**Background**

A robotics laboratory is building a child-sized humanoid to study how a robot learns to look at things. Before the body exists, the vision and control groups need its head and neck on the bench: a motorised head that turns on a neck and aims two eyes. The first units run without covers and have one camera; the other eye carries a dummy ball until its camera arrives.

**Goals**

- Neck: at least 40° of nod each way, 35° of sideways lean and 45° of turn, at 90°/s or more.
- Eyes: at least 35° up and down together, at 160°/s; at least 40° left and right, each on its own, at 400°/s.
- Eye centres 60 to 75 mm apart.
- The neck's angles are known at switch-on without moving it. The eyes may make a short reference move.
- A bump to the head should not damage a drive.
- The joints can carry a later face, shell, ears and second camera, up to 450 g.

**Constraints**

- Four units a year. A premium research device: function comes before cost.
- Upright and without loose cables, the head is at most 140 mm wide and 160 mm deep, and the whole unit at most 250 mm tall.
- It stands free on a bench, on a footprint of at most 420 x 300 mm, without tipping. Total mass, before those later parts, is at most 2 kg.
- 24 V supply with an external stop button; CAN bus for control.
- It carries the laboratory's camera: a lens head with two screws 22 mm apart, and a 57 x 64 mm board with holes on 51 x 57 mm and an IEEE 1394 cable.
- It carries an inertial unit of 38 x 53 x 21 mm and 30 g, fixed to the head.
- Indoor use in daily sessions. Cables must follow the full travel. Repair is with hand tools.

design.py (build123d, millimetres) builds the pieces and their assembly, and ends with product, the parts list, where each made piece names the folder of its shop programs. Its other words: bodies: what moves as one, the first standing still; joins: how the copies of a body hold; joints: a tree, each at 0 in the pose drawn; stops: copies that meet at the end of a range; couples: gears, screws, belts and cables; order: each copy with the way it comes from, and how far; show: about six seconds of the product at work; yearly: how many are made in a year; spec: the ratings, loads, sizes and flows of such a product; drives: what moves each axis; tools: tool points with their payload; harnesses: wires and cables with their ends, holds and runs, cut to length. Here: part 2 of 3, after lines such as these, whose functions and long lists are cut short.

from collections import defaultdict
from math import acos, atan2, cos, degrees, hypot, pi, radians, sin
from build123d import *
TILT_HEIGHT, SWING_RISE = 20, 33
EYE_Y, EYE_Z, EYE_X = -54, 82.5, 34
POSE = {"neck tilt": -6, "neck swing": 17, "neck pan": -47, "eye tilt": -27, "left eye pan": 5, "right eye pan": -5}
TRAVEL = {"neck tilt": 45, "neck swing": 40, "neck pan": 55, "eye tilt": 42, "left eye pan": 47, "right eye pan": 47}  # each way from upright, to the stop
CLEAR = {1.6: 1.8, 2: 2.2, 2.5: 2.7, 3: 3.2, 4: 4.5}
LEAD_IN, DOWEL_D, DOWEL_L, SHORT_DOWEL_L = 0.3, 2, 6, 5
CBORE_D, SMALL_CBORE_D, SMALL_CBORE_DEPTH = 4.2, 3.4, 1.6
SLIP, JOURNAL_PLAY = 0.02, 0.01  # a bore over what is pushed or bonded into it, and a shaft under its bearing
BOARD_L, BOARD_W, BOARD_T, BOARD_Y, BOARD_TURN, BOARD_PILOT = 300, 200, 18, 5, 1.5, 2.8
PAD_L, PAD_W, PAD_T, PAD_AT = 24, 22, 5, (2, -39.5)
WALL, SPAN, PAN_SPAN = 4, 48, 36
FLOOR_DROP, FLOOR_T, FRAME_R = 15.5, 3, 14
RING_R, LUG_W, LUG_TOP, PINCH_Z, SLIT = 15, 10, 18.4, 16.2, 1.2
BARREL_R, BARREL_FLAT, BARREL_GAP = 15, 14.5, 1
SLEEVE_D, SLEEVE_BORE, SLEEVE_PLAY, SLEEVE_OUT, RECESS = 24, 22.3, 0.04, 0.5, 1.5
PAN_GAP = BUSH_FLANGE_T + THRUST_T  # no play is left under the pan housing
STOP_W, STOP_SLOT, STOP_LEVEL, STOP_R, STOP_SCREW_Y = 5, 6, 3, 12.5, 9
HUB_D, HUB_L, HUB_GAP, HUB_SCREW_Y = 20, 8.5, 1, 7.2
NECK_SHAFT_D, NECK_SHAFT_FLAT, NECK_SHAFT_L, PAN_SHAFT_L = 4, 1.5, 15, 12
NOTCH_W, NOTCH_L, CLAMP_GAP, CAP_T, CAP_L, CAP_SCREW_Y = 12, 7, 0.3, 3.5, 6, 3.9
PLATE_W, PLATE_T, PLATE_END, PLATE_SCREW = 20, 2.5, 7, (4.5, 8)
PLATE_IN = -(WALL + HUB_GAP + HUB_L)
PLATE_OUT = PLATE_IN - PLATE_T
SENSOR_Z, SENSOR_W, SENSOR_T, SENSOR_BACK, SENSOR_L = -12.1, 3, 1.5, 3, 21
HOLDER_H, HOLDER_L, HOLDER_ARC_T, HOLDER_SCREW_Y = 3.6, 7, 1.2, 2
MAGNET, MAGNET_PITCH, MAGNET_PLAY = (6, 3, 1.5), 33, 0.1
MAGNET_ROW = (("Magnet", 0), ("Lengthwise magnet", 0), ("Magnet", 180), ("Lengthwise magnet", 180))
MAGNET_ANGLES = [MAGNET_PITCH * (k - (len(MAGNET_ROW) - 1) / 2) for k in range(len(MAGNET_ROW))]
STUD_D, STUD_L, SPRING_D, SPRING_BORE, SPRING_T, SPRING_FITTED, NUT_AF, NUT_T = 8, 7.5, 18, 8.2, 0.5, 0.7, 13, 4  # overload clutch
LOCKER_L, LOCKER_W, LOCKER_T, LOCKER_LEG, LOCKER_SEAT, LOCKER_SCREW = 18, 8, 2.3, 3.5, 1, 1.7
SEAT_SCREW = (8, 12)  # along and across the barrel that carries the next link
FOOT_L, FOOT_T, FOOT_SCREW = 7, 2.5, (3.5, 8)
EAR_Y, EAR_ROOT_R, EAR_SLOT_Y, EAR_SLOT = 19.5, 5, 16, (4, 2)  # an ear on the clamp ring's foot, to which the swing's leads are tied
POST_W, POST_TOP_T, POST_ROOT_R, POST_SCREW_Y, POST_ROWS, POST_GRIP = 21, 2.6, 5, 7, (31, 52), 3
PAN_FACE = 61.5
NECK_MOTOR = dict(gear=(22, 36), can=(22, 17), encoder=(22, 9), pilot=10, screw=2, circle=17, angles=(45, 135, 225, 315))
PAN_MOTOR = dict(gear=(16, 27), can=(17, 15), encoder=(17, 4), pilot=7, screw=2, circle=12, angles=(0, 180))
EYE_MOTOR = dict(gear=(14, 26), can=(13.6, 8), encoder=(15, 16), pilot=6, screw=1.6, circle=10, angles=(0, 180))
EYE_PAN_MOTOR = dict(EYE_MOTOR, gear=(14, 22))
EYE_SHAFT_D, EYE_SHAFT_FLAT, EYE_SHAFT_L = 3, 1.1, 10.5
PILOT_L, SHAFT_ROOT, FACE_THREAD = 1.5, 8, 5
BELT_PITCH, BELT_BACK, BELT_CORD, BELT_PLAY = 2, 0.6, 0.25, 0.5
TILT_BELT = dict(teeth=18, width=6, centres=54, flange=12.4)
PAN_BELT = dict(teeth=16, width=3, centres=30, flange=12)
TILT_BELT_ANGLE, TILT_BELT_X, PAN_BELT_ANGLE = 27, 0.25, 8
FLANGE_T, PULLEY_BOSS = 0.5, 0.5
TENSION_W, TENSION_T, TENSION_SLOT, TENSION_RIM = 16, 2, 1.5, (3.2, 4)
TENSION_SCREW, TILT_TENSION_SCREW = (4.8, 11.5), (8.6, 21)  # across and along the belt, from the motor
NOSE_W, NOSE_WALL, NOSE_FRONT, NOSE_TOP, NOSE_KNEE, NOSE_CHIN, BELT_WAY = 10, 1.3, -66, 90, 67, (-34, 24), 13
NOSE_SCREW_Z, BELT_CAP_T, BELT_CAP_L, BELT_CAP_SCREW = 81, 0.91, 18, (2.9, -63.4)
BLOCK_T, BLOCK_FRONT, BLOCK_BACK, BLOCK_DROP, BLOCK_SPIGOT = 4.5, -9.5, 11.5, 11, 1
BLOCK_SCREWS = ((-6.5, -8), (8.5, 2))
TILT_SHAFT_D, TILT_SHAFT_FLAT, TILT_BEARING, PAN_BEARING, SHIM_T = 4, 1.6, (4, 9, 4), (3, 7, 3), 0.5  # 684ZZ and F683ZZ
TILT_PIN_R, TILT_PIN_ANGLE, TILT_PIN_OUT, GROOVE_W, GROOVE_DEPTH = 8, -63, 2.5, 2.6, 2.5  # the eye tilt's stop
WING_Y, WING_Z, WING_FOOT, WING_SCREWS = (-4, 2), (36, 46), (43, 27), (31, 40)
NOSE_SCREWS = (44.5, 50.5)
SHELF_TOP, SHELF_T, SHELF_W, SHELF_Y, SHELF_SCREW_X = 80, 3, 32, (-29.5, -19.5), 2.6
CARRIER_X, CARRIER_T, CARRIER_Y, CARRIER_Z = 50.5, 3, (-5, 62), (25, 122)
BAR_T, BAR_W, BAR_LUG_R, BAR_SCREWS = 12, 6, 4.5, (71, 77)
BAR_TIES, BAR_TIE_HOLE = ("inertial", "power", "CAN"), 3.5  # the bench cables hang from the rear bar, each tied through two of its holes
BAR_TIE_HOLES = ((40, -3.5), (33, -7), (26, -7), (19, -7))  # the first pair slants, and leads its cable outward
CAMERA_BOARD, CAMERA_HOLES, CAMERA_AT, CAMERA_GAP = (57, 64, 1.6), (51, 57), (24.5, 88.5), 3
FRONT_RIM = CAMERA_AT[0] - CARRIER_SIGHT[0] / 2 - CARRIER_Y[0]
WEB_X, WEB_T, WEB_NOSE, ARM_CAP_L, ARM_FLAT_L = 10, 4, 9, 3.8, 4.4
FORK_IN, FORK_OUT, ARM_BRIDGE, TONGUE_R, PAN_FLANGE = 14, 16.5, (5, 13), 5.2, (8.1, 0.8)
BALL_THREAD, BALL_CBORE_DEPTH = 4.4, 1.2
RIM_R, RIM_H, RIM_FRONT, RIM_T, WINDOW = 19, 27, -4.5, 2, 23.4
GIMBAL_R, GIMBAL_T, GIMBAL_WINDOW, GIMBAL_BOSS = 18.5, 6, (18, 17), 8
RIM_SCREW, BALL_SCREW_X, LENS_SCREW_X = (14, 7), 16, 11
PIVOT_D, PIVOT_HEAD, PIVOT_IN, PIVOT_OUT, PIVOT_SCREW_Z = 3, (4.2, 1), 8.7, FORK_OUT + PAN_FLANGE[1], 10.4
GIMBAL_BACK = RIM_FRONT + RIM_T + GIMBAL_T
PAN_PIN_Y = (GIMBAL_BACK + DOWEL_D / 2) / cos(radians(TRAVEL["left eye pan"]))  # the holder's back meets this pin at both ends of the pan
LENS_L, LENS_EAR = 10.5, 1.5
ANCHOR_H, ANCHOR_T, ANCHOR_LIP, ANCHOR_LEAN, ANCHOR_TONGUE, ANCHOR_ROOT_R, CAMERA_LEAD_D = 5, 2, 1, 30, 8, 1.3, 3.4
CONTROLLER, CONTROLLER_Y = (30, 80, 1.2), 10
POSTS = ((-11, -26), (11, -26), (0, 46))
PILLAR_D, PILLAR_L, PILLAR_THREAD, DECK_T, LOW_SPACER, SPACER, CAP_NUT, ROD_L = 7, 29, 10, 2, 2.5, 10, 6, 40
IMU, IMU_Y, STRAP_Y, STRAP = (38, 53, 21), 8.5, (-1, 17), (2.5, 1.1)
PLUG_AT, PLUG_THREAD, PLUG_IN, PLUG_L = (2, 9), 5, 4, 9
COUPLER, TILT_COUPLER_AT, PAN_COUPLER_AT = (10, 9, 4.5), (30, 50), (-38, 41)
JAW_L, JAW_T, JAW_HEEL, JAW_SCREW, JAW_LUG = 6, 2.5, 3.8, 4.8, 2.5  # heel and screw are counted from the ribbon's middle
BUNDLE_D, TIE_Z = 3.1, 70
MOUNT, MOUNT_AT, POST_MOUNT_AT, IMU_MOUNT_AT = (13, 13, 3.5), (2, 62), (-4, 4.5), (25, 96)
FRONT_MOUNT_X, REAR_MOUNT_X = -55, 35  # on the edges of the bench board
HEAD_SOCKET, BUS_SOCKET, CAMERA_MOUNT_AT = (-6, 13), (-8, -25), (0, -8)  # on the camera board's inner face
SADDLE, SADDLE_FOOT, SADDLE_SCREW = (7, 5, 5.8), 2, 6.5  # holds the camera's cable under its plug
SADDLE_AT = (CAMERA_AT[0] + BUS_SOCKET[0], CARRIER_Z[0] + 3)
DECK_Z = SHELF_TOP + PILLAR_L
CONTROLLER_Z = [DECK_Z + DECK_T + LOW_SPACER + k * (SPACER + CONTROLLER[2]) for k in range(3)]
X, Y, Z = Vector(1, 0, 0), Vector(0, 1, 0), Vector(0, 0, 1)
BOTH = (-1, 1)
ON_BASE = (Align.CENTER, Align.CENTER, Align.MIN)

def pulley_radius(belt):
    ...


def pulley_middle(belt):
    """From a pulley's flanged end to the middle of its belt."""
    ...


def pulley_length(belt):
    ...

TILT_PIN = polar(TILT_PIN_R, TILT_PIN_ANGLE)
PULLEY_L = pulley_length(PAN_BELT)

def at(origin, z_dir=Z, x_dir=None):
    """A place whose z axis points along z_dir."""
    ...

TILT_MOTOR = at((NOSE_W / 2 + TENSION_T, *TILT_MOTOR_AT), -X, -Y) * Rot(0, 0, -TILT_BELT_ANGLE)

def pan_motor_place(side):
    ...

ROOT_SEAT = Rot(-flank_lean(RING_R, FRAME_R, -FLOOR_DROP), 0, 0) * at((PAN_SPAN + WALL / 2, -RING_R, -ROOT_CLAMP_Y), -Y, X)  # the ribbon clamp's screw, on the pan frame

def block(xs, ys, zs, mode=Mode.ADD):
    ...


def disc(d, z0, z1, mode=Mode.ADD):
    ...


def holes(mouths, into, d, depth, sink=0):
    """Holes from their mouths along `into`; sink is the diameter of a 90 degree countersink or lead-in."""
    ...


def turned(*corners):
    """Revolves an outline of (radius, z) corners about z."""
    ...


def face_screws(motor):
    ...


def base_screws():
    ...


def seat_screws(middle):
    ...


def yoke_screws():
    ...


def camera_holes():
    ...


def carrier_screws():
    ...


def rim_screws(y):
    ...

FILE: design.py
# ======================================================================== Bought parts
def make_screw(standard, d, length):
    """Origin on the face that bears on the work (the top of countersunk and set screws); the shank points to -z."""
    key = {1.6: 1.5, 2: 1.5, 2.5: 2, 3: 2.5}.get(d)
    with BuildPart() as part:
        shank = [(0, -length), (0.38 * d, -length), (d / 2, 0.12 * d - length)]
        if standard == "ISO4762":
            r, top = {1.6: 1.5, 2: 1.9, 2.5: 2.25, 3: 2.75}[d], d
            turned(*shank, (d / 2, 0), (r, 0), (r, 0.9 * top), (r - 0.08 * d, top), (0, top))
        elif standard == "ISO7045":
            r, top, key = {2: 2, 2.5: 2.5, 3: 2.8}[d], 0.8 * d, None
            turned(*shank, (d / 2, 0), (r, 0), (r, 0.45 * top), (0.85 * r, 0.8 * top), (0.6 * r, top), (0, top))
        elif standard == "ISO4026":
            top, key = 0, 0.9
            turned(*shank, (d / 2, 0), (0, 0))
        else:
            r, top, key = (1.12 if standard == "ISO10642" else 1) * d, 0, {2: 1.3, 2.5: 1.5}.get(d)
            turned(*shank, (d / 2, d / 2 - r), (r, 0), (0, 0))
        with BuildSketch(Plane.XY.offset(top)):
            if key:
                RegularPolygon(key / 2, 6, major_radius=False)
            else:
                Rectangle(d, d / 4)
                Rectangle(d / 4, d)
        extrude(amount=-d / 2, mode=Mode.SUBTRACT)
    return part.part


def make_ring(bore, outside, length, edge=0):
    with BuildPart() as part:
        disc(outside, 0, length)
        if edge:
            chamfer(part.edges().filter_by(GeomType.CIRCLE), edge)
        if bore:
            disc(bore, 0, length, Mode.SUBTRACT)
    return part.part


def make_flanged_ring():
    _, outside, width = PAN_BEARING
    with BuildPart() as part:
        disc(outside, 0, width)
        disc(PAN_FLANGE[0], width - PAN_FLANGE[1], width)
        disc(4.6, 0, width, Mode.SUBTRACT)
    return part.part


def make_nut(d, flats, length):
    with BuildPart() as part:
        with BuildSketch():
            RegularPolygon(flats / 2, 6, major_radius=False)
            Circle(d / 2, mode=Mode.SUBTRACT)
        extrude(amount=length)
    return part.part


def make_slab(width, depth, height):
    with BuildPart() as part:
        Box(width, depth, height, align=ON_BASE)
    return part.part


def make_rod():
    with BuildPart() as part:
        disc(3, -ROD_L, 0)
    return part.part


def make_disc_spring():
    """1.1 high when free. Pressed as drawn it gives 253 N, and still 222 N after 0.1 of wear.
    The clutch slips at 0.36 N m greased (friction 0.12), and at 0.6 N m if it runs dry (0.2)."""
    cone = SPRING_FITTED - SPRING_T
    with BuildPart() as part:
        turned((SPRING_BORE / 2, cone), (SPRING_D / 2 - 0.6, 0), (SPRING_D / 2, 0), (SPRING_D / 2, SPRING_T), (SPRING_BORE / 2 + 0.6, SPRING_FITTED), (SPRING_BORE / 2, SPRING_FITTED))
    return part.part


def make_gearhead(motor, shaft_d):
    with BuildPart() as part:
        disc(motor["gear"][0], -motor["gear"][1], 0)
        chamfer(part.edges().filter_by(GeomType.CIRCLE), 0.2)
        disc(motor["pilot"] - 0.04, 0, PILOT_L)
        disc(shaft_d + 0.06, -SHAFT_ROOT, PILOT_L, Mode.SUBTRACT)
        holes([(x, y, 0) for x, y in face_screws(motor)], -Z, motor["screw"], FACE_THREAD)
    return part.part


def make_motor(motor):
    with BuildPart() as part:
        disc(motor["can"][0], -motor["gear"][1] - motor["can"][1], -motor["gear"][1])
    return part.part


def motor_length(motor):
    return motor["gear"][1] + motor["can"][1] + motor["encoder"][1]


def make_encoder(motor):
    end = -motor_length(motor)
    with BuildPart() as part:
        disc(motor["encoder"][0], end, end + motor["encoder"][1])
        fillet(part.edges().sort_by(Axis.Z)[0], 0.8)
        if motor is NECK_MOTOR:
            disc(15, end - 1.5, end)
    return part.part


def make_output_shaft(d, flat, length):
    with BuildPart() as part:
        disc(d, -SHAFT_ROOT, length)
        chamfer(part.edges().sort_by(Axis.Z)[-1], 0.2)
        block((-d, d), (flat, d), (PILOT_L + 1, length), Mode.SUBTRACT)
    return part.part


def make_pulley(belt, bore):
    """It has one flange. The two pulleys of a drive face opposite ways: each slides into the belt, and together they guide it."""
    radius, length = pulley_radius(belt), pulley_length(belt)
    with BuildPart() as part:
        with BuildSketch(Plane.XY.offset(PULLEY_BOSS + FLANGE_T)):
            Circle(radius)
            with PolarLocations(radius - 0.17, belt["teeth"], start_angle=90):
                Circle(0.58, mode=Mode.SUBTRACT)
        extrude(amount=belt["width"] + BELT_PLAY)
        disc(bore + 1.2, 0, length)
        disc(belt["flange"], PULLEY_BOSS, PULLEY_BOSS + FLANGE_T)
        disc(bore + SLIP, 0, length, Mode.SUBTRACT)
        holes([(0, radius, pulley_middle(belt))], -Y, 2, radius)
    return part.part


def make_belt(belt):
    """The teeth that lie in the pulleys are left off."""
    radius, centres = pulley_radius(belt), belt["centres"]
    with BuildPart() as part:
        with BuildSketch():
            with Locations((0, centres / 2)):
                SlotCenterToCenter(centres, 2 * (radius + BELT_BACK), rotation=90)
                SlotCenterToCenter(centres, 2 * radius, rotation=90, mode=Mode.SUBTRACT)
                with GridLocations(2 * (radius - 0.17), BELT_PITCH, 2, (centres - 6) // BELT_PITCH):
                    Circle(0.55)
        extrude(amount=belt["width"] / 2, both=True)
    return part.part


def make_sensor_board():
    """The camera's remote head; z is the line of sight, from the holder's face."""
    with BuildPart() as part:
        with BuildSketch():
            RectangleRounded(WINDOW - 0.6, WINDOW - 0.6, 1.5)
            SlotCenterToCenter(2 * LENS_SCREW_X, 4)
            with Locations(*[(0, s * WINDOW / 2) for s in BOTH]):
                Rectangle(GIMBAL_BOSS + 0.6, WINDOW - GIMBAL_WINDOW[1] + 0.4, mode=Mode.SUBTRACT)
        extrude(amount=1)
        block((-6, 6), (-2, 2), (-2.5, 0))
        holes([(s * LENS_SCREW_X, 0, 0) for s in BOTH], Z, CLEAR[2], 1)
    return part.part


def make_lens():
    """An M12 x 0.5 board lens in its holder."""
    with BuildPart() as part:
        with BuildSketch():
            SlotCenterToCenter(2 * LENS_SCREW_X, 4)
        extrude(amount=LENS_EAR)
        block((-8, 8), (-8, 8), (0, 2.5))
        turned((0, 0), (7, 0), (7, 6), (6, 6), (6, 7), (7.4, 7), (7.4, LENS_L - 0.5), (6.9, LENS_L), (5, LENS_L), (4, LENS_L - 1.5), (0, LENS_L - 1.5))
        holes([(s * LENS_SCREW_X, 0, 0) for s in BOTH], Z, CLEAR[2], LENS_EAR)
    return part.part


def make_camera_board():
    """z points out of the head, from the board's inner face."""
    with BuildPart() as part:
        Box(*CAMERA_BOARD, align=ON_BASE)
        holes([(y - CAMERA_AT[0], z - CAMERA_AT[1], 0) for y, z in camera_holes()], Z, CLEAR[2], CAMERA_BOARD[2])
    return part.part


def make_inertial_unit():
    width, length, height = IMU
    with BuildPart() as part:
        with BuildSketch():
            RectangleRounded(width, length, 5)
        extrude(amount=height)
        fillet(part.edges().group_by(Axis.Z)[0], 2.5)
        for z in (6, 9):
            with BuildSketch(Plane.XY.offset(z)):
                Rectangle(width + 2, length + 2)
                RectangleRounded(width - 1, length - 1, 4.5, mode=Mode.SUBTRACT)
            extrude(amount=0.8, mode=Mode.SUBTRACT)
        holes([(PLUG_AT[0], -length / 2, PLUG_AT[1])], Y, PLUG_THREAD, PLUG_IN + 1)
    return part.part


def make_inertial_plug():
    with BuildPart() as part:
        turned((0, -PLUG_IN), (PLUG_THREAD / 2, -PLUG_IN), (PLUG_THREAD / 2, 0), (4.5, 0), (4.5, PLUG_L / 2), (2.5, PLUG_L), (0, PLUG_L))
    return part.part


def make_strap():
    """The loop takes 126 of the tie's 200; the tail is cut off once it is tight."""
    width, thick = STRAP
    high = IMU[2] + DECK_T
    with BuildPart() as part:
        with BuildSketch(Plane.XZ):
            RectangleRounded(IMU[0] + 2 * thick, high + 2 * thick, thick)
            with Locations((-IMU[0] / 2 - 2, -4)):
                Rectangle(4, 4)
            Rectangle(IMU[0], high, mode=Mode.SUBTRACT)
        extrude(amount=width / 2, both=True)
    return part.part


def make_bundle_tie():
    """Holds a bundle to the front rim of the right carrier; its tail is cut off once it is tight. The origin is on the rim's inner face."""
    width, thick = STRAP
    with BuildPart() as part:
        with BuildSketch(mode=Mode.PRIVATE) as held:
            Rectangle(CARRIER_T, FRONT_RIM, align=(Align.MAX, Align.CENTER))
            Polygon((0, -FRONT_RIM / 2), (0.7 * BUNDLE_D, -BUNDLE_D / 2), (BUNDLE_D, -0.6), (BUNDLE_D, 0.6), (0.7 * BUNDLE_D, BUNDLE_D / 2), (0, FRONT_RIM / 2), align=None)
        with BuildSketch():
            offset(held.sketch, thick)
            with Locations((-CARRIER_T, 0)):
                Rectangle(4, 4, align=(Align.MAX, Align.CENTER))
            add(held.sketch, mode=Mode.SUBTRACT)
        extrude(amount=width / 2, both=True)
    return part.part


def make_tie_mount():
    length, width, height = MOUNT
    with BuildPart() as part:
        Box(length, width, 1, align=ON_BASE)
        Box(7, 4, height, align=ON_BASE)
        block((-1.6, 1.6), (-width, width), (1, height - 1.2), Mode.SUBTRACT)
    return part.part


def make_tie_saddle():
    length, width, height = SADDLE
    with BuildPart() as part:
        with BuildSketch():
            with Locations((-SADDLE_SCREW / 2, 0)):
                SlotCenterToCenter(SADDLE_SCREW, width)
        extrude(amount=SADDLE_FOOT)
        Box(length, width, height, align=ON_BASE)
        block((-length, length), (-1.4, 1.4), (height - 2.6, height - 1.2), Mode.SUBTRACT)
        holes([(-SADDLE_SCREW, 0, 0)], Z, CLEAR[2], SADDLE_FOOT)
    return part.part


BOARD = Pos(0, BOARD_Y, 0) * Rot(0, 0, BOARD_TURN)
BASE = Pos(0, 0, BOARD_T + TILT_HEIGHT)
TILT = BASE * Rot(POSE["neck tilt"], 0, 0)
SWING = TILT * Pos(0, 0, SWING_RISE) * Rot(0, POSE["neck swing"], 0)
HEAD = SWING * Rot(0, 0, POSE["neck pan"])
EYES = HEAD * Pos(0, EYE_Y, EYE_Z) * Rot(POSE["eye tilt"], 0, 0)
SIDES = {"left": 1, "right": -1}
EYE = {name: EYES * Pos(side * EYE_X, 0, 0) * Rot(0, 0, POSE[f"{name} eye pan"]) for name, side in SIDES.items()}
MODULE = {"neck tilt": BASE * Pos(-SPAN / 2, 0, 0),
          "neck swing": TILT * Pos(0, -SPAN / 2, SWING_RISE) * Rot(0, 0, 90),
          "neck pan": SWING * at((0, 0, PAN_FACE), -Y, -Z)}

PLACES, BODIES = defaultdict(list), defaultdict(list)
ORDER, JOINS, JOINTS, STOPS, COUPLES, DRIVES, LEADS = [], [], [], [], [], [], {}
# Screws are A2-70. Those in metal, and the set screws, take a weak thread locker; the bushings are greased.
SCREWS = {"Cap screw": "ISO4762", "Pan screw": "ISO7045", "Countersunk screw": "ISO10642", "Set screw": "ISO4026"}
MOTORS = {"Tilt": NECK_MOTOR, "Swing": NECK_MOTOR, "Pan": PAN_MOTOR, "Eye tilt": EYE_MOTOR, "Eye pan": EYE_PAN_MOTOR}
RATING = {"neck tilt": (1.225, 105), "neck swing": (1.041, 147), "neck pan": (0.295, 122),  # N m, degrees a second
          "eye tilt": (0.186, 189), "left eye pan": (0.077, 455), "right eye pan": (0.077, 455)}


def point(frame, *xyz):
    return [round(v, 3) for v in (frame * Pos(*xyz)).position]


def way(frame, direction):
    return [round(v, 6) for v in ((frame * Pos(Vector(direction).normalized())).position - frame.position)]


def fit(piece, body, *places):
    """Adds copies of a piece to a body, and gives their names."""
    first = len(PLACES[piece]) + 1
    names = [f"{piece}-{first + k}" for k in range(len(places))]
    PLACES[piece] += places
    BODIES[body] += names
    return names


def put(steps, names, frame=None, direction=Z, travel=30):
    """A step of the order: the copies come from that direction of the frame."""
    steps.append({"put": names, "from": way(frame, direction), "travel": travel} if frame else {"put": names})
    return names[0]


def put_group(steps, name, inner, frame, direction, travel):
    steps.append({"group": name, "steps": inner})
    put(steps, ["@" + name], frame, direction, travel)


def screws(steps, piece, body, frame, seats, out):
    """Screws whose heads bear at the seats and look along out."""
    put(steps, fit(piece, body, *[frame * at(seat, out) for seat in seats]), frame, out, float(piece.rpartition("x")[2]) + 1)


def ribbon_clamp(steps, body, place):
    """Its place has its origin in the ribbon, y along it and z along the screw."""
    for turn in (180, 0):
        put(steps, fit("Ribbon jaw", body, place * Rot(turn, 0, 0)), place, Z, 6)
    screws(steps, "Cap screw M2x8", body, place, [(-JAW_SCREW, 0, JAW_T)], Z)


def hinge(name, on, moves, frame, axis):
    joint = {"name": name, "type": "hinge", "on": on, "moves": moves, "at": point(frame, 0, 0, 0), "axis": way(frame, axis)}
    if name in POSE:
        joint["range"] = [-TRAVEL[name] - POSE[name], TRAVEL[name] - POSE[name]]
    JOINTS.append(joint)


def stops(joint, *between):
    STOPS.extend({"joint": joint, "at": s * TRAVEL[joint] - POSE[joint], "between": list(between)} for s in BOTH)


def gearmotor(kind, joint, on, moves, case, shaft):
    """The four parts of one bought unit, and its drive."""
    names = [fit(f"{kind} {part}", on, case)[0] for part in ("gearhead", "motor", "encoder")] + fit(f"{kind} output", moves, shaft)
    DRIVES.append({"joint": joint, "by": [names[0], names[3]], "rated": RATING[joint][0], "peak": RATING[joint][0], "speed": RATING[joint][1], "brake": False})
    LEADS[joint] = (names[2], case, MOTORS[kind])
    return names


# ======================================================================== Neck, joint by joint
def fit_stop(steps, piece, joint, on, span, floor, screw):
    frame = MODULE[joint]
    put(steps, fit(piece, on, frame * Pos(span / 2, 0, 0)), frame, Z, 40)
    screws(steps, screw, on, frame, [(span / 2, s * STOP_SCREW_Y, -FLOOR_DROP - floor) for s in BOTH], -Z)


def neck_module(steps, joint, on, moves, span, motor, wall, clamp, barrel_piece, sleeve_piece, sensor_side):
    kind, clutch = joint.split()[1].title(), joint == "neck pan"
    fixed, sense = MODULE[joint], -1 if clutch else 1
    moving = fixed * Rot(sense * POSE[joint], 0, 0)
    hinge(joint, on, moves, fixed * Pos(span / 2, 0, 0), X * sense)

    def outward(x):
        return at((x, 0, 0), -X, -Y)

    bushed = []
    if clutch:
        put(steps, fit("Thrust washer", on, fixed * outward(span)), fixed, Z, 45)
    link = put(bushed, fit(barrel_piece, moves, moving))
    for x, inward in ((BARREL_GAP, X), (span - (PAN_GAP if clutch else BARREL_GAP), -X)):
        JOINS.append([put(bushed, fit("Bushing", moves, moving * at((x, 0, 0), inward)), moving, -inward, 15), link, "press"])
    put_group(steps, f"{kind.lower()} barrel", bushed, fixed, Z, 45)
    stops(joint, link, f"{kind} stop-1")

    JOINS.append([put(steps, fit(sleeve_piece, on, fixed * at((-RECESS, 0, 0), X)), fixed, X, span + 10), clamp, "clamp"])
    aside = Rot(0, 0, -90)  # the shaft's flat and the hub's screws look to the side, where the driven plate leaves them open
    unit = gearmotor(kind, joint, on, moves, fixed * outward(-RECESS), moving * outward(-RECESS) * aside)
    put(steps, unit, fixed, X, span + 25)
    screws(steps, "Countersunk screw M2x6", on, fixed, [(-WALL, y, z) for y, z in face_screws(motor)], -X)
    screws(steps, "Cap screw M2x10", on, fixed, [(span + WALL / 2, LUG_W / 2, PINCH_Z)], Y)
    strip = fixed * outward(SENSOR_T - WALL) * Pos(-sensor_side * (SENSOR_L / 2 - SENSOR_BACK), SENSOR_Z, 0)
    JOINS.append([put(steps, fit("Angle sensor", on, strip), fixed, -X, 20), wall, "glue"])

    hub_place = moving * outward(-WALL - HUB_GAP) * aside
    put(steps, fit("Clutch hub" if clutch else "Clamp hub", moves, hub_place), moving, -X, 20)
    put(steps, fit("Clamp cap", moves, hub_place * at((0, NECK_SHAFT_FLAT, NOTCH_L / 2), Y, X)), hub_place, Y, 15)

    plate, holder_place = [], moving * outward(PLATE_IN + HOLDER_L)
    put(plate, fit("Clutch plate" if clutch else "Driven plate", moves, moving))
    holder = put(plate, fit("Magnet holder", moves, holder_place), moving, X, 15)
    screws(plate, "Cap screw M1.6x6", moves, moving, [(PLATE_OUT, s * HOLDER_SCREW_Y, SENSOR_Z) for s in BOTH], -X)
    for (piece, turn), angle in zip(MAGNET_ROW, MAGNET_ANGLES):
        seat = holder_place * Rot(0, 0, angle) * Pos(0, SENSOR_Z, -MAGNET[2] / 2) * Rot(0, turn, 0) * Pos(0, 0, -MAGNET[2] / 2)
        JOINS.append([put(plate, fit(piece, moves, seat), moving, X, 15), holder, "glue"])
    put_group(steps, f"{kind.lower()} driven plate", plate, moving, -X, 30)
    screws(steps, "Cap screw M2x5", moves, moving, [(PLATE_SCREW[0], s * PLATE_SCREW[1], BARREL_FLAT + PLATE_T) for s in BOTH], Z)
    if clutch:
        put(steps, fit("Disc spring", moves, moving * outward(PLATE_OUT)), moving, -X, 10)
        put(steps, fit("Clutch nut", moves, moving * outward(PLATE_OUT - SPRING_FITTED)), moving, -X, 10)
        locker = moving * outward(PLATE_IN - STUD_L)
        put(steps, fit("Nut locker", moves, locker), locker, Z, 10)
        screws(steps, "Cap screw M1.6x4", moves, locker, [(0, s * LOCKER_SCREW, LOCKER_SEAT) for s in BOTH], Z)
    else:
        screws(steps, "Pan screw M2x5", moves, moving, [(PLATE_OUT, s * HUB_SCREW_Y, 0) for s in BOTH], -X)
    # The hub is clamped last, where the barrel and its plate have put it, so nothing presses along the gearhead's shaft.
    # For this the pan module stands upright, with its housing pressed down on the thrust washer.
    screws(steps, "Cap screw M2x8", moves, hub_place, [(s * CAP_SCREW_Y, NECK_SHAFT_FLAT + CAP_T, NOTCH_L / 2) for s in BOTH], Y)


def dowels(steps, body, frame, seats, out, host, piece="Dowel", depth=DOWEL_L / 2 + 0.2):
    names = fit(piece, body, *[frame * at(seat, out) * Pos(0, 0, -depth) for seat in seats])
    JOINS.extend([name, host, "press"] for name in names)  # m6 in H7 is only a light press, so a drop of retaining compound goes with it
    return put(steps, names, frame, out, 10)

def build_neck():
    put(ORDER, fit("Bench board", "base", BOARD))
    foot = []
    put(foot, fit("Base", "base", MODULE["neck tilt"]))
    fit_stop(foot, "Tilt stop", "neck tilt", "base", SPAN, TILT_HEIGHT - FLOOR_DROP, "Countersunk screw M2x8")
    put_group(ORDER, "base", foot, BASE, Z, 20)
    screws(ORDER, "Wood screw 4x20", "base", BASE, [(x, y, -FLOOR_DROP) for x, y in base_screws()], Z)
    JOINS.append([put(ORDER, fit("Rubber pad", "base", Pos(*PAD_AT, BOARD_T)), BASE, Z, 20), "Bench board-1", "glue"])
    neck_module(ORDER, "neck tilt", "base", "tilt link", SPAN, NECK_MOTOR, "Base-1", "Base-1", "Tilt barrel", "Motor sleeve", 1)

    cradle, frame, underside = [], MODULE["neck swing"], -FLOOR_DROP - FLOOR_T
    put(cradle, fit("Swing cradle", "tilt link", frame))
    fit_stop(cradle, "Swing stop", "neck swing", "tilt link", SPAN, FLOOR_T, "Countersunk screw M2x6")
    dowels(cradle, "tilt link", frame, [(SPAN - FOOT_SCREW[0], 0, underside)], -Z, "Swing cradle-1", "Short dowel", FLOOR_T - 0.2)
    put(cradle, fit("Clamp ring", "tilt link", frame * Pos(SPAN, 0, 0)), frame, -Z, 15)
    screws(cradle, "Countersunk screw M2.5x5", "tilt link", frame, [(SPAN - FOOT_SCREW[0], s * FOOT_SCREW[1], underside - FOOT_T) for s in BOTH], -Z)
    dowels(ORDER, "tilt link", TILT, [(0, s * SEAT_SCREW[1], BARREL_FLAT) for s in BOTH], Z, "Tilt barrel-1")
    put_group(ORDER, "swing cradle", cradle, frame, Z, 20)
    screws(ORDER, "Countersunk screw M2.5x8", "tilt link", TILT * Pos(0, 0, FLOOR_T), seat_screws(0), Z)
    neck_module(ORDER, "neck swing", "tilt link", "swing link", SPAN, NECK_MOTOR, "Swing cradle-1", "Clamp ring-1", "Swing barrel", "Motor sleeve", -1)

    module = []
    put(module, fit("Pan frame", "swing link", MODULE["neck pan"]))
    fit_stop(module, "Pan stop", "neck pan", "swing link", PAN_SPAN, FLOOR_T, "Countersunk screw M2x6")
    neck_module(module, "neck pan", "swing link", "head", PAN_SPAN, PAN_MOTOR, "Pan frame-1", "Pan frame-1", "Pan housing", "Pan sleeve", -1)
    dowels(ORDER, "swing link", SWING, [(0, -underside, z) for z in POST_ROWS], -Y, "Swing barrel-1")
    put_group(ORDER, "pan module", module, SWING, -Y, 5)
    ORDER[-1] = {"put": ["@pan module"], "path": [[4 * v for v in way(SWING, -Y)], [70 * v for v in way(SWING, Z)]]}
    screws(ORDER, "Cap screw M2x6", "swing link", SWING, [(s * POST_SCREW_Y, POST_GRIP - underside, z) for z in POST_ROWS for s in BOTH], Y)
    ribbon_clamp(ORDER, "swing link", ROOT_CLAMP)


# ======================================================================== Eyes
def fit_pulley(steps, piece, belt, body, middle, flat, come=Z):
    """middle lies in the belt's middle plane, with z away from the pulley's flange."""
    name = put(steps, fit(piece, body, middle * Pos(0, 0, -pulley_middle(belt))), middle, come, 20)
    screws(steps, "Set screw M2x2.5", body, middle, [(0, flat + 2.5, 0)], Y)
    return name


def eye_drive(steps, kind, joint, on, motor, reach, belt, driven):
    """Gearmotor, tension plate and pulley are built aside; reach is from the motor's face to the belt's middle.
    The pulley's plain end slides into the belt, and the plate is drawn back before its screws are tightened."""
    plate, face_screw, pulley, sizes, plate_screw, slot = {
        "Eye tilt": ("Tilt tension plate", "Flat screw M1.6x5", "Tilt motor pulley", TILT_BELT, "Cap screw M2x6", TILT_TENSION_SCREW),
        "Eye pan": ("Tension plate", "Cap screw M1.6x5", "Pulley", PAN_BELT, "Cap screw M2x5", TENSION_SCREW)}[kind]
    aside, output = [], f"{joint} output"
    hinge(output, on, output, motor, -Z)
    put(aside, gearmotor(kind, joint, on, output, motor, motor))
    put(aside, fit(plate, on, motor), motor, Z, 15)
    screws(aside, face_screw, on, motor, [(x, y, TENSION_T) for x, y in face_screws(EYE_MOTOR)], Z)
    driver = fit_pulley(aside, pulley, sizes, output, motor * Pos(0, 0, reach), EYE_SHAFT_FLAT)
    put_group(steps, f"{joint} drive", aside, motor, -Z, 25)
    screws(steps, plate_screw, on, motor, [(s * slot[0], slot[1], 0) for s in BOTH], -Z)
    COUPLES.append({"follows": output, "drive": joint, "between": [driver, driven], "belt": belt})


def fit_bearing(steps, kind, fixed, moving, place, host, come):
    rings = fit(f"{kind} outer ring", fixed, place) + fit(f"{kind} inner ring", moving, place)
    put(steps, rings, place, come, 12)
    JOINS.append([rings[0], host, "glue"])  # retaining compound: a press would take up the play of so thin a ring


def build_eye(name, side):
    eye, body, joint, arm, gimbal = EYE[name], f"{name} eye", f"{name} eye pan", [], []
    hinge(joint, "eye carrier", body, eye, Z)
    host = put(arm, fit(f"{name.title()} eye arm", "eye carrier", EYES))
    stops("eye tilt", dowels(arm, "eye carrier", EYES, [(side * WEB_X, *TILT_PIN)], -X * side, host, depth=DOWEL_L - TILT_PIN_OUT), f"{name.title()} bearing block-1")
    pin = dowels(arm, "eye carrier", EYES, [(side * EYE_X, PAN_PIN_Y, -FORK_OUT)], -Z, host, "Short dowel", SHORT_DOWEL_L)
    for end in BOTH:
        fit_bearing(arm, "Pan bearing", "eye carrier", body, eye * at((0, 0, end * (PIVOT_OUT - PAN_BEARING[2])), Z * end), host, Z)

    stops(joint, put(gimbal, fit("Camera holder", body, eye)), pin)
    put(gimbal, fit("Eye frame", body, eye), eye, -Y, 10)
    screws(gimbal, "Cap screw M1.6x6", body, eye, rim_screws(GIMBAL_BACK - SMALL_CBORE_DEPTH), Y)
    sight = eye * at((0, 0, 0), -Y, X)
    if name == "left":  # this unit has a camera in its left eye and a ball on its right
        face = sight * Pos(0, 0, -RIM_FRONT - RIM_T)
        put(gimbal, fit("Sensor board", body, face) + fit("Lens", body, face * Pos(0, 0, 1)) + fit("Lens glass", body, face * Pos(0, 0, LENS_L - 0.5)), face, Z, 15)
        JOINS.append(["Lens glass-1", "Lens-1", "glue"])
        screws(gimbal, "Pan screw M2x6", body, face, [(s * LENS_SCREW_X, 0, 1 + LENS_EAR) for s in BOTH], Z)
        put(gimbal, fit("Lead anchor", body, eye), eye, Y, 10)
        screws(gimbal, "Pan screw M2x4", body, eye, [(LENS_SCREW_X, GIMBAL_BACK + ANCHOR_T, 0)], Y)
    else:
        put(gimbal, fit("Eyeball", body, sight), sight, Z, 10)
        screws(gimbal, "Cap screw M1.6x10", body, eye, [(s * BALL_SCREW_X, GIMBAL_BACK - BALL_CBORE_DEPTH, 0) for s in BOTH], Y)
    put_group(arm, f"{name} gimbal", gimbal, eye, -Y, 30)
    put(arm, fit("Upper pivot", body, eye * at((0, 0, PIVOT_IN), Z, X)), eye, Z, 15)

    lower, motor = [], EYES * pan_motor_place(side)
    drop = PIVOT_OUT + PULLEY_L - pulley_middle(PAN_BELT)
    reach = TENSION_T - FORK_IN + drop
    put(lower, fit("Lower pivot", body, eye * at((0, 0, -PIVOT_IN), -Z, -X)))
    driven = fit_pulley(lower, "Pulley", PAN_BELT, body, eye * Pos(0, 0, -drop), EYE_SHAFT_FLAT, -Z)
    belt = put(lower, fit("Pan belt", "eye carrier", motor * Pos(0, 0, reach)), eye, Z, 15)
    put_group(arm, f"{name} lower pivot", lower, eye, -Z, 15)
    screws(arm, "Set screw M2x2.5", body, eye, [(0, EYE_SHAFT_FLAT + 2.5, end * PIVOT_SCREW_Z) for end in BOTH], Y)
    eye_drive(arm, "Eye pan", joint, "eye carrier", motor, reach, belt, driven)

    put_group(ORDER, f"{name} eye", arm, EYES, X * side, 40)
    flat = EYES * at((side * (WEB_X + WEB_T / 2), -TILT_SHAFT_FLAT, 0), -Y, Z)
    put(ORDER, fit("Arm cap", "eye carrier", flat), flat, Z, 15)
    screws(ORDER, "Cap screw M2x8", "eye carrier", flat, [(s * CAP_SCREW_Y, 0, CAP_T) for s in BOTH], Z)


def fit_bearing_block(name, side):
    aside, place = [], HEAD * Pos(side * NOSE_W / 2, EYE_Y, EYE_Z)
    host = put(aside, fit(f"{name.title()} bearing block", "head", place))
    fit_bearing(aside, "Tilt bearing", "head", "eye carrier", place * at((side * (BLOCK_T - TILT_BEARING[2]), 0, 0), X * side), host, Z)
    put_group(ORDER, f"{name} bearing block", aside, place, X * side, 20)
    screws(ORDER, "Cap screw M2x6", "head", place, [(side * (BLOCK_T - 2.2), y, z) for y, z in BLOCK_SCREWS], X * side)


def build_eyes():
    frame = []
    put(frame, fit("Yoke", "head", HEAD))
    put(frame, fit("Eye support", "head", HEAD), HEAD, -Y, 10)
    screws(frame, "Countersunk screw M2.5x10", "head", HEAD, [(0, -BARREL_FLAT, z) for z in NOSE_SCREWS], Y)
    put(frame, fit("Shelf", "head", HEAD * Pos(0, sum(SHELF_Y) / 2, SHELF_TOP - SHELF_T)), HEAD, Z, 20)
    screws(frame, "Cap screw M2x8", "head", HEAD, [(s * SHELF_SCREW_X, sum(SHELF_Y) / 2, SHELF_TOP) for s in BOTH], Z)
    put(frame, fit("Pillar", "head", *[HEAD * Pos(x, y, SHELF_TOP) for x, y in POSTS[:2]]), HEAD, Z, 10)
    screws(frame, "Pan screw M3x10", "head", HEAD, [(x, y, SHELF_TOP - SHELF_T) for x, y in POSTS[:2]], -Z)
    put_group(ORDER, "head frame", frame, HEAD, -Y, 50)
    screws(ORDER, "Countersunk screw M2.5x10", "head", HEAD, yoke_screws(), -Y)

    hinge("eye tilt", "head", "eye carrier", EYES, X)
    fit_bearing_block("left", 1)
    spindle, motor, reach = [], HEAD * TILT_MOTOR, NOSE_W / 2 + TENSION_T - TILT_BELT_X
    put(spindle, fit("Tilt shaft", "eye carrier", EYES * at((0, 0, 0), X, Z)))
    middle = EYES * at((TILT_BELT_X, 0, 0), X, Z)
    driven = fit_pulley(spindle, "Tilt pulley", TILT_BELT, "eye carrier", middle, TILT_SHAFT_FLAT)
    put(spindle, fit("Shaft spacer", "eye carrier", middle * Pos(0, 0, pulley_length(TILT_BELT) - pulley_middle(TILT_BELT))), EYES, X, 20)
    belt = put(ORDER, fit("Tilt belt", "head", motor * Pos(0, 0, reach)), HEAD, -X, 15)  # laid into the empty pocket
    put_group(ORDER, "tilt shaft", spindle, EYES, -X, 30)
    fit_bearing_block("right", -1)
    eye_drive(ORDER, "Eye tilt", "eye tilt", "head", motor, reach, belt, driven)
    # The left bearing locates the shaft, between the pulley's spacer and the left arm's shim. The shaft floats in the right one.
    put(ORDER, fit("Shim", "eye carrier", EYES * at((WEB_X - SHIM_T, 0, 0), X)), EYES, X, 10)
    for name, side in SIDES.items():
        build_eye(name, side)
    put(ORDER, fit("Belt cap", "head", HEAD * Pos(0, NOSE_FRONT, NOSE_TOP)), HEAD, Z, 15)
    screws(ORDER, "Pan screw M2x5", "head", HEAD, [(s * BELT_CAP_SCREW[0], BELT_CAP_SCREW[1], NOSE_TOP + BELT_CAP_T) for s in BOTH], Z)
    screws(ORDER, "Pan screw M3x4", "head", HEAD, [(0, NOSE_FRONT, NOSE_SCREW_Z)], -Y)


# ======================================================================== Carriers, sensors and controllers
CAMERA = HEAD * at((CARRIER_X - CAMERA_GAP - CAMERA_BOARD[2], *CAMERA_AT), X, Y)
TILT_COUPLER = Pos(*TILT_COUPLER_AT, BOARD_T)
PAN_COUPLER = HEAD * at((PAN_COUPLER_AT[0], WING_Y[1], PAN_COUPLER_AT[1]), Y, -X)
ROOT_CLAMP = MODULE["neck pan"] * ROOT_SEAT * Pos(JAW_SCREW, 0, JAW_T)
HEAD_CLAMP = HEAD * at((-CARRIER_X, SADDLE_AT[0] - SADDLE_SCREW, SADDLE_AT[1]), X, -Z) * Pos(JAW_SCREW, 0, JAW_T)
BUNDLE_TIE = HEAD * Pos(-CARRIER_X, CARRIER_Y[0] + FRONT_RIM / 2, TIE_Z)
POST_LEAN = degrees(atan2(SPAN / 2 - BARREL_GAP - FLOOR_DROP - FLOOR_T - POST_TOP_T, PAN_FACE + WALL - BARREL_FLAT - POST_ROOT_R))
POST_MOUNT = SWING * Pos(0, FLOOR_DROP + FLOOR_T + POST_TOP_T, PAN_FACE + WALL) * Rot(POST_LEAN, 0, 0) * at((POST_MOUNT_AT[0], 0, -POST_MOUNT_AT[1]), Y, Z)
IMU_MOUNT = HEAD * at((-IMU[0] / 2, *IMU_MOUNT_AT), -X, Z)
CAMERA_MOUNT = CAMERA * at((*CAMERA_MOUNT_AT, 0), -Z, X)
FRONT_MOUNT = BOARD * at((FRONT_MOUNT_X, -BOARD_W / 2, BOARD_T / 2), -Y, X)
REAR_MOUNT = BOARD * at((REAR_MOUNT_X, BOARD_W / 2, BOARD_T / 2), Y, X)
SPARE_SOCKET = (2, 30)
IMU_SOCKET = (PLUG_AT[0], IMU_Y - IMU[1] / 2, DECK_Z - IMU[2] + PLUG_AT[1])


def build_electronics():
    bar, left, right = [], [], []
    carrier = {side: HEAD * at((side * (CARRIER_X + CARRIER_T / 2) - CARRIER_T / 2, 0, 0), X, Y) for side in BOTH}
    put(left, fit("Side carrier", "head", carrier[1]))
    put(left, fit("Camera spacer", "head", *[carrier[1] * Pos(y, z, -CAMERA_GAP) for y, z in camera_holes()]), HEAD, -X, 10)
    outer = CAMERA * Pos(0, 0, CAMERA_BOARD[2])
    parts = (fit("Camera processor", "head", outer * Pos(-10, -14, 0), outer * Pos(8, 18, 0))
             + fit("Camera chip", "head", *[outer * Pos(x, y, 0) for x, y in ((-16, 19), (-16, 12), (-16, 5), (-7, 19), (-7, 9), (6, -19), (15, -19), (3, -2))])
             + fit("Camera header", "head", outer * Pos(13, -3, 0)) + fit("Camera head socket", "head", CAMERA * Pos(*HEAD_SOCKET, -3))
             + fit("Camera bus socket", "head", CAMERA * Pos(*BUS_SOCKET, -6), CAMERA * Pos(*SPARE_SOCKET, -6)))
    put(left, fit("Camera board", "head", CAMERA) + parts, HEAD, -X, 10)
    JOINS.extend([name, "Camera board-1", "solder"] for name in parts)
    screws(left, "Pan screw M2x10", "head", carrier[1], [(y, z, CARRIER_T) for y, z in camera_holes()], Z)
    put(left, fit("Nut M2", "head", *[carrier[1] * Pos(y, z, -CAMERA_GAP - CAMERA_BOARD[2] - 1.6) for y, z in camera_holes()]), HEAD, -X, 5)
    saddle = carrier[1] * at((*SADDLE_AT, 0), -Z, X)
    put(left, fit("Tie saddle", "head", saddle), saddle, Z, 10)
    screws(left, "Pan screw M2x5", "head", saddle, [(-SADDLE_SCREW, 0, SADDLE_FOOT)], Z)
    put_group(ORDER, "left carrier", left, HEAD, X, 30)
    seats = {side: [(side * (CARRIER_X + CARRIER_T), y, z) for y, z in carrier_screws()] for side in BOTH}
    screws(ORDER, "Pan screw M2.5x8", "head", HEAD, seats[1][:2], X)
    rear = HEAD * Pos(*POSTS[2], SHELF_TOP)
    put(bar, fit("Rear bar", "head", rear))
    put(bar, fit("Pillar", "head", rear), HEAD, Z, 10)
    screws(bar, "Pan screw M3x20", "head", rear, [(0, 0, -BAR_T)], -Z)
    put_group(ORDER, "rear bar", bar, HEAD, Y, 30)
    screws(ORDER, "Pan screw M2.5x8", "head", HEAD, seats[1][2:], X)
    put(right, fit("Side carrier", "head", carrier[-1]))
    ribbon_clamp(right, "head", HEAD_CLAMP)
    put_group(ORDER, "right carrier", right, HEAD, -X, 20)
    screws(ORDER, "Pan screw M2.5x8", "head", HEAD, seats[-1], -X)

    for piece, body, place, host in (("Tilt coupler", "base", TILT_COUPLER, "Bench board-1"), ("Pan coupler", "head", PAN_COUPLER, "Yoke-1"),
                                     ("Tie mount", "base", Pos(*MOUNT_AT, BOARD_T) * Rot(0, 0, 90), "Bench board-1"), ("Tie mount", "swing link", POST_MOUNT, "Swing barrel-1")):
        JOINS.append([put(ORDER, fit(piece, body, place), place, Z, 6), host, "glue"])

    def on_posts(piece, z, travel=40):
        put(ORDER, fit(piece, "head", *[HEAD * Pos(x, y, z) for x, y in POSTS]), HEAD, Z, travel)

    top = CONTROLLER_Z[-1] + CONTROLLER[2]
    on_posts("Post rod", top + CAP_NUT, 12)
    deck = []
    put(deck, fit("Deck", "head", HEAD * Pos(0, 0, DECK_Z)))
    put(deck, fit("Inertial unit", "head", HEAD * Pos(0, IMU_Y, DECK_Z - IMU[2])), HEAD, -Z, 10)
    straps = fit("Strap", "head", *[HEAD * Pos(0, y, DECK_Z + (DECK_T - IMU[2]) / 2) for y in STRAP_Y])
    deck.append({"put": straps, "in_place": "tied"})
    JOINS.extend([strap, held, "tie"] for strap in straps for held in ("Deck-1", "Inertial unit-1"))
    JOINS.append([put(deck, fit("Tie mount", "head", IMU_MOUNT), IMU_MOUNT, Z, 6), "Inertial unit-1", "glue"])
    put(deck, fit("Inertial plug", "head", HEAD * at(IMU_SOCKET, -Y)), HEAD, -Y, 20)
    put_group(ORDER, "inertial unit", deck, HEAD, Z, 60)
    for body, place, host in (("head", CAMERA_MOUNT, "Camera board-1"), ("base", FRONT_MOUNT, "Bench board-1"), ("base", REAR_MOUNT, "Bench board-1")):
        JOINS.append([put(ORDER, fit("Tie mount", body, place), place, Z, 6), host, "glue"])
    on_posts("Low spacer", DECK_Z + DECK_T)
    for z in CONTROLLER_Z:
        put(ORDER, fit("Controller", "head", HEAD * Pos(0, CONTROLLER_Y, z)), HEAD, Z, 40)
        on_posts("Spacer" if z < CONTROLLER_Z[-1] else "Post nut", z + CONTROLLER[2])
    ORDER.append({"put": fit("Bundle tie", "head", BUNDLE_TIE), "in_place": "tied"})
    JOINS.append(["Bundle tie-1", "Side carrier-2", "tie"])


build_neck()
build_eyes()
build_electronics()

# ======================================================================== Wiring
# Motors: 24 V, 2 A from a fused bench supply with the stop button, by the red and black pair to J1 of each controller, which has a 1 A fuse
# and a suppressor diode against reversed leads and braking surges.
# Logic: 24 V, 0.15 A from ahead of the stop button, in the CAN cable, so the encoders go on counting while the motors are off.
# Each controller steps it down to 5 V for two encoders and the bus, and to 3.3 V for its processor and two angle sensors.
# The camera takes 12 V, 0.2 A from its IEEE 1394 cable, and the inertial unit 5 V, 70 mA from its own cable.
# Controller 1 drives eye tilt (J4) and neck pan (J5, angle J7); 2 the left (J4) and right (J5) eye pan;
# 3 neck tilt (J4, angle J6) and neck swing (J5, angle J7).
# The processor pulses each bridge at 50 kHz, reads the current in the middle of each pulse, and holds its mean to that of the rated torque:
# neck tilt and swing 0.25 A, neck pan 0.125 A, eye tilt 0.08 A and the eye pans 0.09 A. It switches off a motor that stalls.
# The bridges' own trips lie over the ripple, at 0.32, 0.19, 0.14 and 0.15 A; chopping there still gives those means.
# The neck's angle sensors read its whole travel, each through a table that is taken from its encoder once, from stop to stop.
# The neck is slowed to 20 degrees a second over the last 5 degrees before a tilt or swing stop, and the last 10 before a pan stop.
# At power-up each eye axis creeps to its stop on half its current, and takes its zero there.
# CAN runs through J2 and J3; on controller 3, the last of the bus, JP1 is bridged to put in the terminator.
MOTOR_NETS = ("M1_{}", "M2_{}", "GND", "+5V", "B_{}", "A_{}")
SENSOR_NETS = ("+3V3", "GND", "ANGLE_{}")
CAN_WIRES = (("LOGIC", "red", 0.15), ("GND", "black", 0.15), ("CANH", "yellow", 0.05), ("CANL", "yellow", 0.05))
LEVEL = [z + CONTROLLER[2] + 2 for z in CONTROLLER_Z]
PAN_LEAD = SWING * Rot(0, 0, 30)


def head(x, y, z):
    return point(HEAD, x, y, z)


def end(copy, by, frame, where, out, row=None, **more):
    return {"on": copy, "by": by, "at": point(frame, *where), "out": way(frame, out), **({"row": way(frame, row)} if row else {}), **more}


def socket(board, ref, **more):
    return {"board": f"Controller-{board}", "ref": ref, "keyed": "labelled with its axis, and cut to length", **more}


def motor_lead(joint, frame, out, row, pitch=1.0):
    """The leads leave the side of the encoder, near its end."""
    copy, place, motor = LEADS[joint]
    root = (place * Pos(0, 0, 2.5 - motor_length(motor))).position + Vector(way(frame, out)) * motor["encoder"][0] / 2
    return {"on": copy, "by": "lead", "at": list(root), "out": way(frame, out), "row": way(frame, row), "pitch": pitch}


def sensor_lead(number, joint, side):
    return end(f"Angle sensor-{number}", "lead", MODULE[joint], (SENSOR_T / 2 - WALL, side * (SENSOR_L - SENSOR_BACK), SENSOR_Z), Y * side, Z, pitch=0.9)


def bench_end(mount, *where):
    """Past its tie on the board's edge, the cable goes on along the bench."""
    return {"by": "open", "at": point(mount, *where), "out": way(mount, X)}


def passage(frame, where, along, row=None):
    return {"at": point(frame, *where), "along": way(frame, along), **({"row": way(frame, row)} if row else {})}


def tie(copy, *where):
    return {"tie": copy, **passage(*where)}


def stuck(by, copy, *where):
    return {"by": by, "on": copy, **passage(*where)}


def post_tie(side):
    return tie("Pillar-3", HEAD, (side * (PILLAR_D + BUNDLE_D) / 2, POSTS[2][1], 93 + 5 * side), Z)


def bar_tie(cable, d):
    outer, inner = (Vector(x, CARRIER_Y[1] + d / 2, SHELF_TOP + z) for x, z in BAR_TIE_HOLES[BAR_TIES.index(cable):][:2])
    return tie("Rear bar-1", HEAD, (outer + inner) / 2, (outer - inner).cross(Y))


def clamped(jaw, place):
    return {"by": jaw, "after": jaw, **passage(place, (0, 0, 0), Y, X)}


def ribbon(a, b, side):
    cores = [[net.format(side), str(pin), str(pin), "grey", 0.3 if pin < 3 else 0.02] for pin, net in enumerate(MOTOR_NETS, 1)]
    return {"kind": "ribbon 6-way 1.0 pitch", "from": a, "to": b, "cores": cores}


def strands(nets, a, b, side, colours, jacket="PTFE flex"):
    return [[net.format(side), f"{a}.{pin}", f"{b}.{pin}", f"AWG30 {jacket} {colour}", 0.3 if net.startswith("M") else 0.02]
            for pin, (net, colour) in enumerate(zip(nets, colours.split()), 1)]


def motor_wires(a, b, side):
    return strands(MOTOR_NETS, a, b, side, "black " * 6)


def flat_lead(a, b, side):
    """A ribbon that a joint flexes is of fine-stranded silicone wires."""
    return strands(MOTOR_NETS, a, b, side, "red" + " grey" * 5, "silicone")


def sensor_wires(a, b, side):
    return strands(SENSOR_NETS, a, b, side, "red black yellow")


def can_wires(a, b):
    return [[net, f"{a}.{pin}", f"{b}.{pin}", f"AWG28 silicone {colour}", amps] for pin, (net, colour, amps) in enumerate(CAN_WIRES, 1)]


def power_wires(a, b, amps):
    return [[net, f"{a}.{pin}", f"{b}.{pin}", f"AWG24 PTFE flex {colour}", amps] for pin, (net, colour) in enumerate((("VIN", "red"), ("GND", "black")), 1)]


def eye_pan_harness(name, ref, carrier, lift):
    """The lead is tied to its encoder and, lift above it, to the top of the carrier. It flexes between the two ties."""
    side, (encoder, place, motor) = SIDES[name], LEADS[f"{name} eye pan"]
    edge = Pos((place * Pos(0, 0, -motor_length(motor))).position) * Rot(*EYES.orientation) * Pos(side * (motor["encoder"][0] / 2 + 0.4), 0, 0)

    def led(*points):
        return [head(side * x, y, z) for x, y, z in points]

    return {"name": f"{name.title()} eye pan",
            "ends": {"m": end(encoder, "lead", edge, (0, 0, -11), Z, Y * side, pitch=1.0), "c": socket(2, ref)},
            "holds": {"root": tie(encoder, edge, (0, 0, -3), Z, Y),
                      "top": tie(carrier, HEAD, (side * (CARRIER_X + CARRIER_T / 2), 5, CARRIER_Z[1] + lift), (side, 0.7, 0), (-0.7 * side, 1, 0))},
            "runs": [{"via": ["m", 8, "root", 92, *led((42, -8, 107), (29, -12, 107), (25, -10, 116), (34, -5, 124)), "top",
                              66, *led((58, 9, 128), (50, 7, 134), (32, -3, 129)), "c"], "cover": "bonded"}],
            "wires": flat_lead("m", "c", name[0].upper())}


HARNESSES = [
    {"name": "Eye tilt",
     "ends": {"m": motor_lead("eye tilt", HEAD, Y + Z, X), "c": socket(1, "J4")},
     "holds": {"t": stuck("tape", "Side carrier-1", HEAD, (51, CARRIER_Y[0] - 0.8, 94), Z, X)},
     "runs": [{"via": ["m", 60, head(54.4, -17, 46), head(52.5, -15, 64), head(51, -5.8, 82), "t",
                       104, head(51, -5.8, 123.5), head(51, 14, 123.5), head(40, 14, 123.5), head(31, 14, LEVEL[0]),
                       head(23, 14, LEVEL[0]), head(23, -4, LEVEL[0]), "c"], "dressed": True}],
     "cables": [ribbon("m", "c", "L")]},
    eye_pan_harness("left", "J4", "Side carrier-1", 2.7),
    eye_pan_harness("right", "J5", "Side carrier-2", 0.5),
    {"name": "Neck pan ribbon",  # between its clamps it stands on edge, so the pan only rolls its loop; beyond them its wires are parted, and lie still
     "ends": {"m": motor_lead("neck pan", PAN_LEAD, Y, X), "k": end("Pan coupler-1", "PicoBlade 6", PAN_COUPLER, (0, -COUPLER[1] / 2, COUPLER[2] / 2), -Y, X)},
     "holds": {"root": clamped("Ribbon jaw-2", ROOT_CLAMP), "head": clamped("Ribbon jaw-4", HEAD_CLAMP),
               "joined": passage(ROOT_CLAMP, (0, -4, 0), Y, X), "parted": passage(HEAD_CLAMP, (0, 4, 0), Y, X)},
     "runs": [["m", 19, point(SWING, -8, 14.5, 18.5), point(SWING, -13, 18, 18.7), "joined"],
              {"via": ["joined", 4, "root", 154, head(-14, -26, 19), head(-13, -50, 20), head(-24, -66, 21), head(-37, -54, 22),
                       head(-45, -30, 23), "head", 4, "parted"], "cover": "bonded"},
              ["parted", 32, head(-44, 20, 24), head(-38, 15, 24), head(-38, 6, 27), "k"]],
     "wires": flat_lead("m", "k", "R")},
    {"name": "Neck pan",
     "ends": {"k": end("Pan coupler-1", "PicoBlade 6", PAN_COUPLER, (0, COUPLER[1] / 2, COUPLER[2] / 2), Y, X), "c": socket(1, "J5")},
     "holds": {"t": tie("Side carrier-2", HEAD, (1.2 - CARRIER_X, 18, 58.5), Y)},
     "runs": [["k", 25, head(-41, 6, 56), "t", 114, head(-46, 34, 70), head(-44, 34, 98), head(-36, 8, 112), head(-28, -3, LEVEL[0]), "c"]],
     "wires": motor_wires("k", "c", "R")},
    {"name": "Pan angle",
     "ends": {"s": sensor_lead(3, "neck pan", -1), "c": socket(1, "J7")},
     "holds": {"post": tie("Tie mount-2", POST_MOUNT, (0, 0, MOUNT[2] + 0.8), X), "side": tie("Tie mount-3", IMU_MOUNT, (0, 0, MOUNT[2] + 0.8), X)},
     "runs": [["s", 50, point(SWING, -25, 16, 61), point(SWING, -20, 24, 53), point(SWING, -9, 26, 51), "post", 68, head(-34, 27, 76), "side", 39, head(-30, 18, 108), "c"]],
     "wires": sensor_wires("s", "c", "R")},
    {"name": "Neck tilt ribbon",
     "ends": {"m": motor_lead("neck tilt", BASE, Y, X), "k": end("Tilt coupler-1", "PicoBlade 6", TILT_COUPLER, (0, -COUPLER[1] / 2, COUPLER[2] / 2), -Y, X)},
     "runs": [["m", 41, "k"]],
     "cables": [ribbon("m", "k", "L")]},
    {"name": "Neck tilt",
     "ends": {"k": end("Tilt coupler-1", "PicoBlade 6", TILT_COUPLER, (0, COUPLER[1] / 2, COUPLER[2] / 2), Y, X), "s": sensor_lead(1, "neck tilt", 1),
              "c": socket(3, "J4"), "a": socket(3, "J6")},
     "holds": {"foot": {"tie": "Tie mount-1", "at": [*MOUNT_AT, BOARD_T + MOUNT[2] + BUNDLE_D / 2], "along": [0, 1, 0]}, "post": post_tie(1),
               "fork": {"at": head(27, 24, LEVEL[2] - 2), "along": way(HEAD, -Y)}},
     "runs": [["k", 70, [23, 66, BOARD_T + 2], [17, 53, BOARD_T + 2], [9, 44, BOARD_T + 3], "foot"], ["s", 60, "foot"],
              {"via": ["foot", 255, [10, 104, 28], [34, 122, 58], [50, 88, 88], head(13, 46, 60), "post", 64, head(17, 48, 106), head(27, 44, 124), "fork"], "cover": "braid"},
              ["fork", 37, head(28, 2, LEVEL[2]), "c"], ["fork", 23, "a"]],
     "wires": motor_wires("k", "c", "L") + sensor_wires("s", "a", "L")},
    {"name": "Neck swing", "after": "Post nut-3",
     "ends": {"m": motor_lead("neck swing", TILT, X, Z), "s": sensor_lead(2, "neck swing", -1), "c": socket(3, "J5"), "a": socket(3, "J7")},
     "holds": {"ear": tie("Clamp ring-1", MODULE["neck swing"], (SPAN - FOOT_L / 2, 1.3 - EAR_Y, BUNDLE_D / 2 - FLOOR_DROP - FLOOR_T), X), "post": post_tie(-1),
               "rim": {"by": "Bundle tie-1", "at": point(BUNDLE_TIE, BUNDLE_D / 2, 0, 0), "along": way(HEAD, Z), "after": "Bundle tie-1"},
               "fork": {"at": head(-32, 6, 118), "along": way(HEAD, Z)}},
     "runs": [["m", 54, point(TILT, 21, 30, 31), point(TILT, 23, 15, 27), point(TILT, 19, 10, 20), "ear"],
              ["s", 54, point(TILT, 22, -23, 20), point(TILT, 19, -12, 18), point(TILT, 18, 0, 17), "ear"],
              {"via": ["ear", 165, point(TILT, 24, 44, 22), point(TILT, 36, 76, 40), head(-10, 47, 62), "post", 130, head(-18, 46, 103), head(-34, 42, 88), head(-40, 26, 58), head(-44, 6, 52), "rim",
                       55, head(-45, 4, 92), "fork"], "cover": "braid"},
              ["fork", 34, head(-30, 0, 134), "c"], ["fork", 31, head(-29, 7, 134), "a"]],
     "wires": motor_wires("m", "c", "R") + sensor_wires("s", "a", "R")},
    {"name": "Bench cables",  # motor supply, inertial unit and camera bus share one tie on the board's front edge
     "ends": {"supply": bench_end(FRONT_MOUNT, -45, -7, 12), "serial": bench_end(FRONT_MOUNT, -45, -7, 8), "video": bench_end(FRONT_MOUNT, -45, -7, 4),
              **{f"c{k}": {"board": f"Controller-{k}", "ref": "J1", "by": "screw", "after": f"Controller-{k}"} for k in (1, 2, 3)},  # each takes two wires of 0.2 mm2
              "u": end("Inertial unit-1", "M5 4", HEAD * Pos(*IMU_SOCKET), (0, -PLUG_L, 0), -Y, drawn="Inertial plug-1"),
              "b": end("Camera bus socket-1", "USB-B", CAMERA, (BUS_SOCKET[0], BUS_SOCKET[1] - 7, -3), -Y, X, after="Nut M2-4")},
     "holds": {"foot": tie("Tie mount-5", FRONT_MOUNT, (0, 0, MOUNT[2] + 3), X),
               "power": bar_tie("power", 2.8), "top": tie("Side carrier-1", HEAD, (CARRIER_X + CARRIER_T / 2, 38, CARRIER_Z[1] + 1.5), Y),
               "inertial": bar_tie("inertial", 3.1), "side": stuck("tape", "Inertial unit-1", HEAD, (-IMU[0] / 2 - 1.6, -8, 103), Y),
               "saddle": tie("Tie saddle-1", HEAD, (CARRIER_X - SADDLE[2] - 1.8, *SADDLE_AT), Z)},
     "runs": [["supply", 45, "foot", 476, [-34, -116, 3], [-26, -166, 2], [14, -192, 2], [56, -160, 4], [77, -96, 25], [88, -45, 46], [84, 8, 70], head(30, 63, 48), "power",
               72, head(32, 65, 98), head(42, 63, 117), head(50, 52, 124), "top"],
              {"via": ["top", 110, head(52, 26, 126), head(40, 12, 131), head(25, -10, 131), head(19, -31, 124), head(8, -41, 119), "c1"], "dressed": True},
              ["c1", 34, head(-8, -42, 122), "c2"], ["c2", 29, head(3, -42, 133), "c3"],
              ["u", 54, head(-2, -34, 101), head(-11, -36, 104), head(-19, -29, 104), "side", 130, head(-22, 26, 105), head(-8, 39, 104), head(16, 44, 104), head(32, 58, 96), "inertial",
               440, head(46, 62, 50), [86, -21, 58], [69, -93, 26], [47, -152, 6], [14, -178, 2], [-17, -158, 2], [-28, -114, 4], "foot", 45, "serial"],
              ["b", 4.5, "saddle", 366, [54, -20, 50], [58, -55, 28], [56, -95, 21], [49, -146, 3], [24, -169, 2], [-4, -151, 2], [-25, -114, 5], "foot", 45, "video"]],
     "wires": power_wires("supply", "c1", 2.0) + power_wires("c1", "c2", 1.3) + power_wires("c2", "c3", 0.65),
     "cables": [{"kind": "grey 4x0.05 robot cable", "d": 3, "from": "u", "to": "serial",
                 "cores": [[net, str(pin), str(pin), colour, 0.07] for pin, (net, colour) in enumerate((("IMU5V", "red"), ("IMU0V", "black"), ("TX", "white"), ("RX", "green")), 1)]},
                {"kind": "IEEE 1394 robot cable", "d": 3.5, "from": "b", "to": "video", "amps": 0.2}]},
    {"name": "CAN in",
     "ends": {"in": bench_end(REAR_MOUNT, -14, 0, MOUNT[2] + 1.2), "c": socket(1, "J2")},
     "holds": {"foot": tie("Tie mount-6", REAR_MOUNT, (0, 0, MOUNT[2] + 1.2), X), "bar": bar_tie("CAN", 2.3)},
     "runs": [{"via": ["in", 13, "foot", 285, [66, 126, 7], [100, 140, 12], [120, 106, 38], [96, 58, 64], head(22, 66, 46), "bar",
                       115, head(23, 60, 92), head(28, 42, 101), head(32, 20, 108), head(29, -8, 112), "c"], "cover": "twisted"}],
     "wires": can_wires("in", "c")},
    {"name": "CAN lower link",
     "ends": {"a": socket(1, "J3"), "b": socket(2, "J3")},
     "runs": [["a", 28, head(-28, -16, 122), "b"]], "wires": can_wires("a", "b")},

    {"name": "CAN upper link",
     "ends": {"a": socket(2, "J2"), "b": socket(3, "J3")},
     "runs": [["a", 114, head(24, -24, 127), head(14, -37, 121), head(-1, -39, 114), head(-20, -38, 120), head(-27, -32, 132), head(-27, -21, 139), "b"]],
     "wires": can_wires("a", "b")},
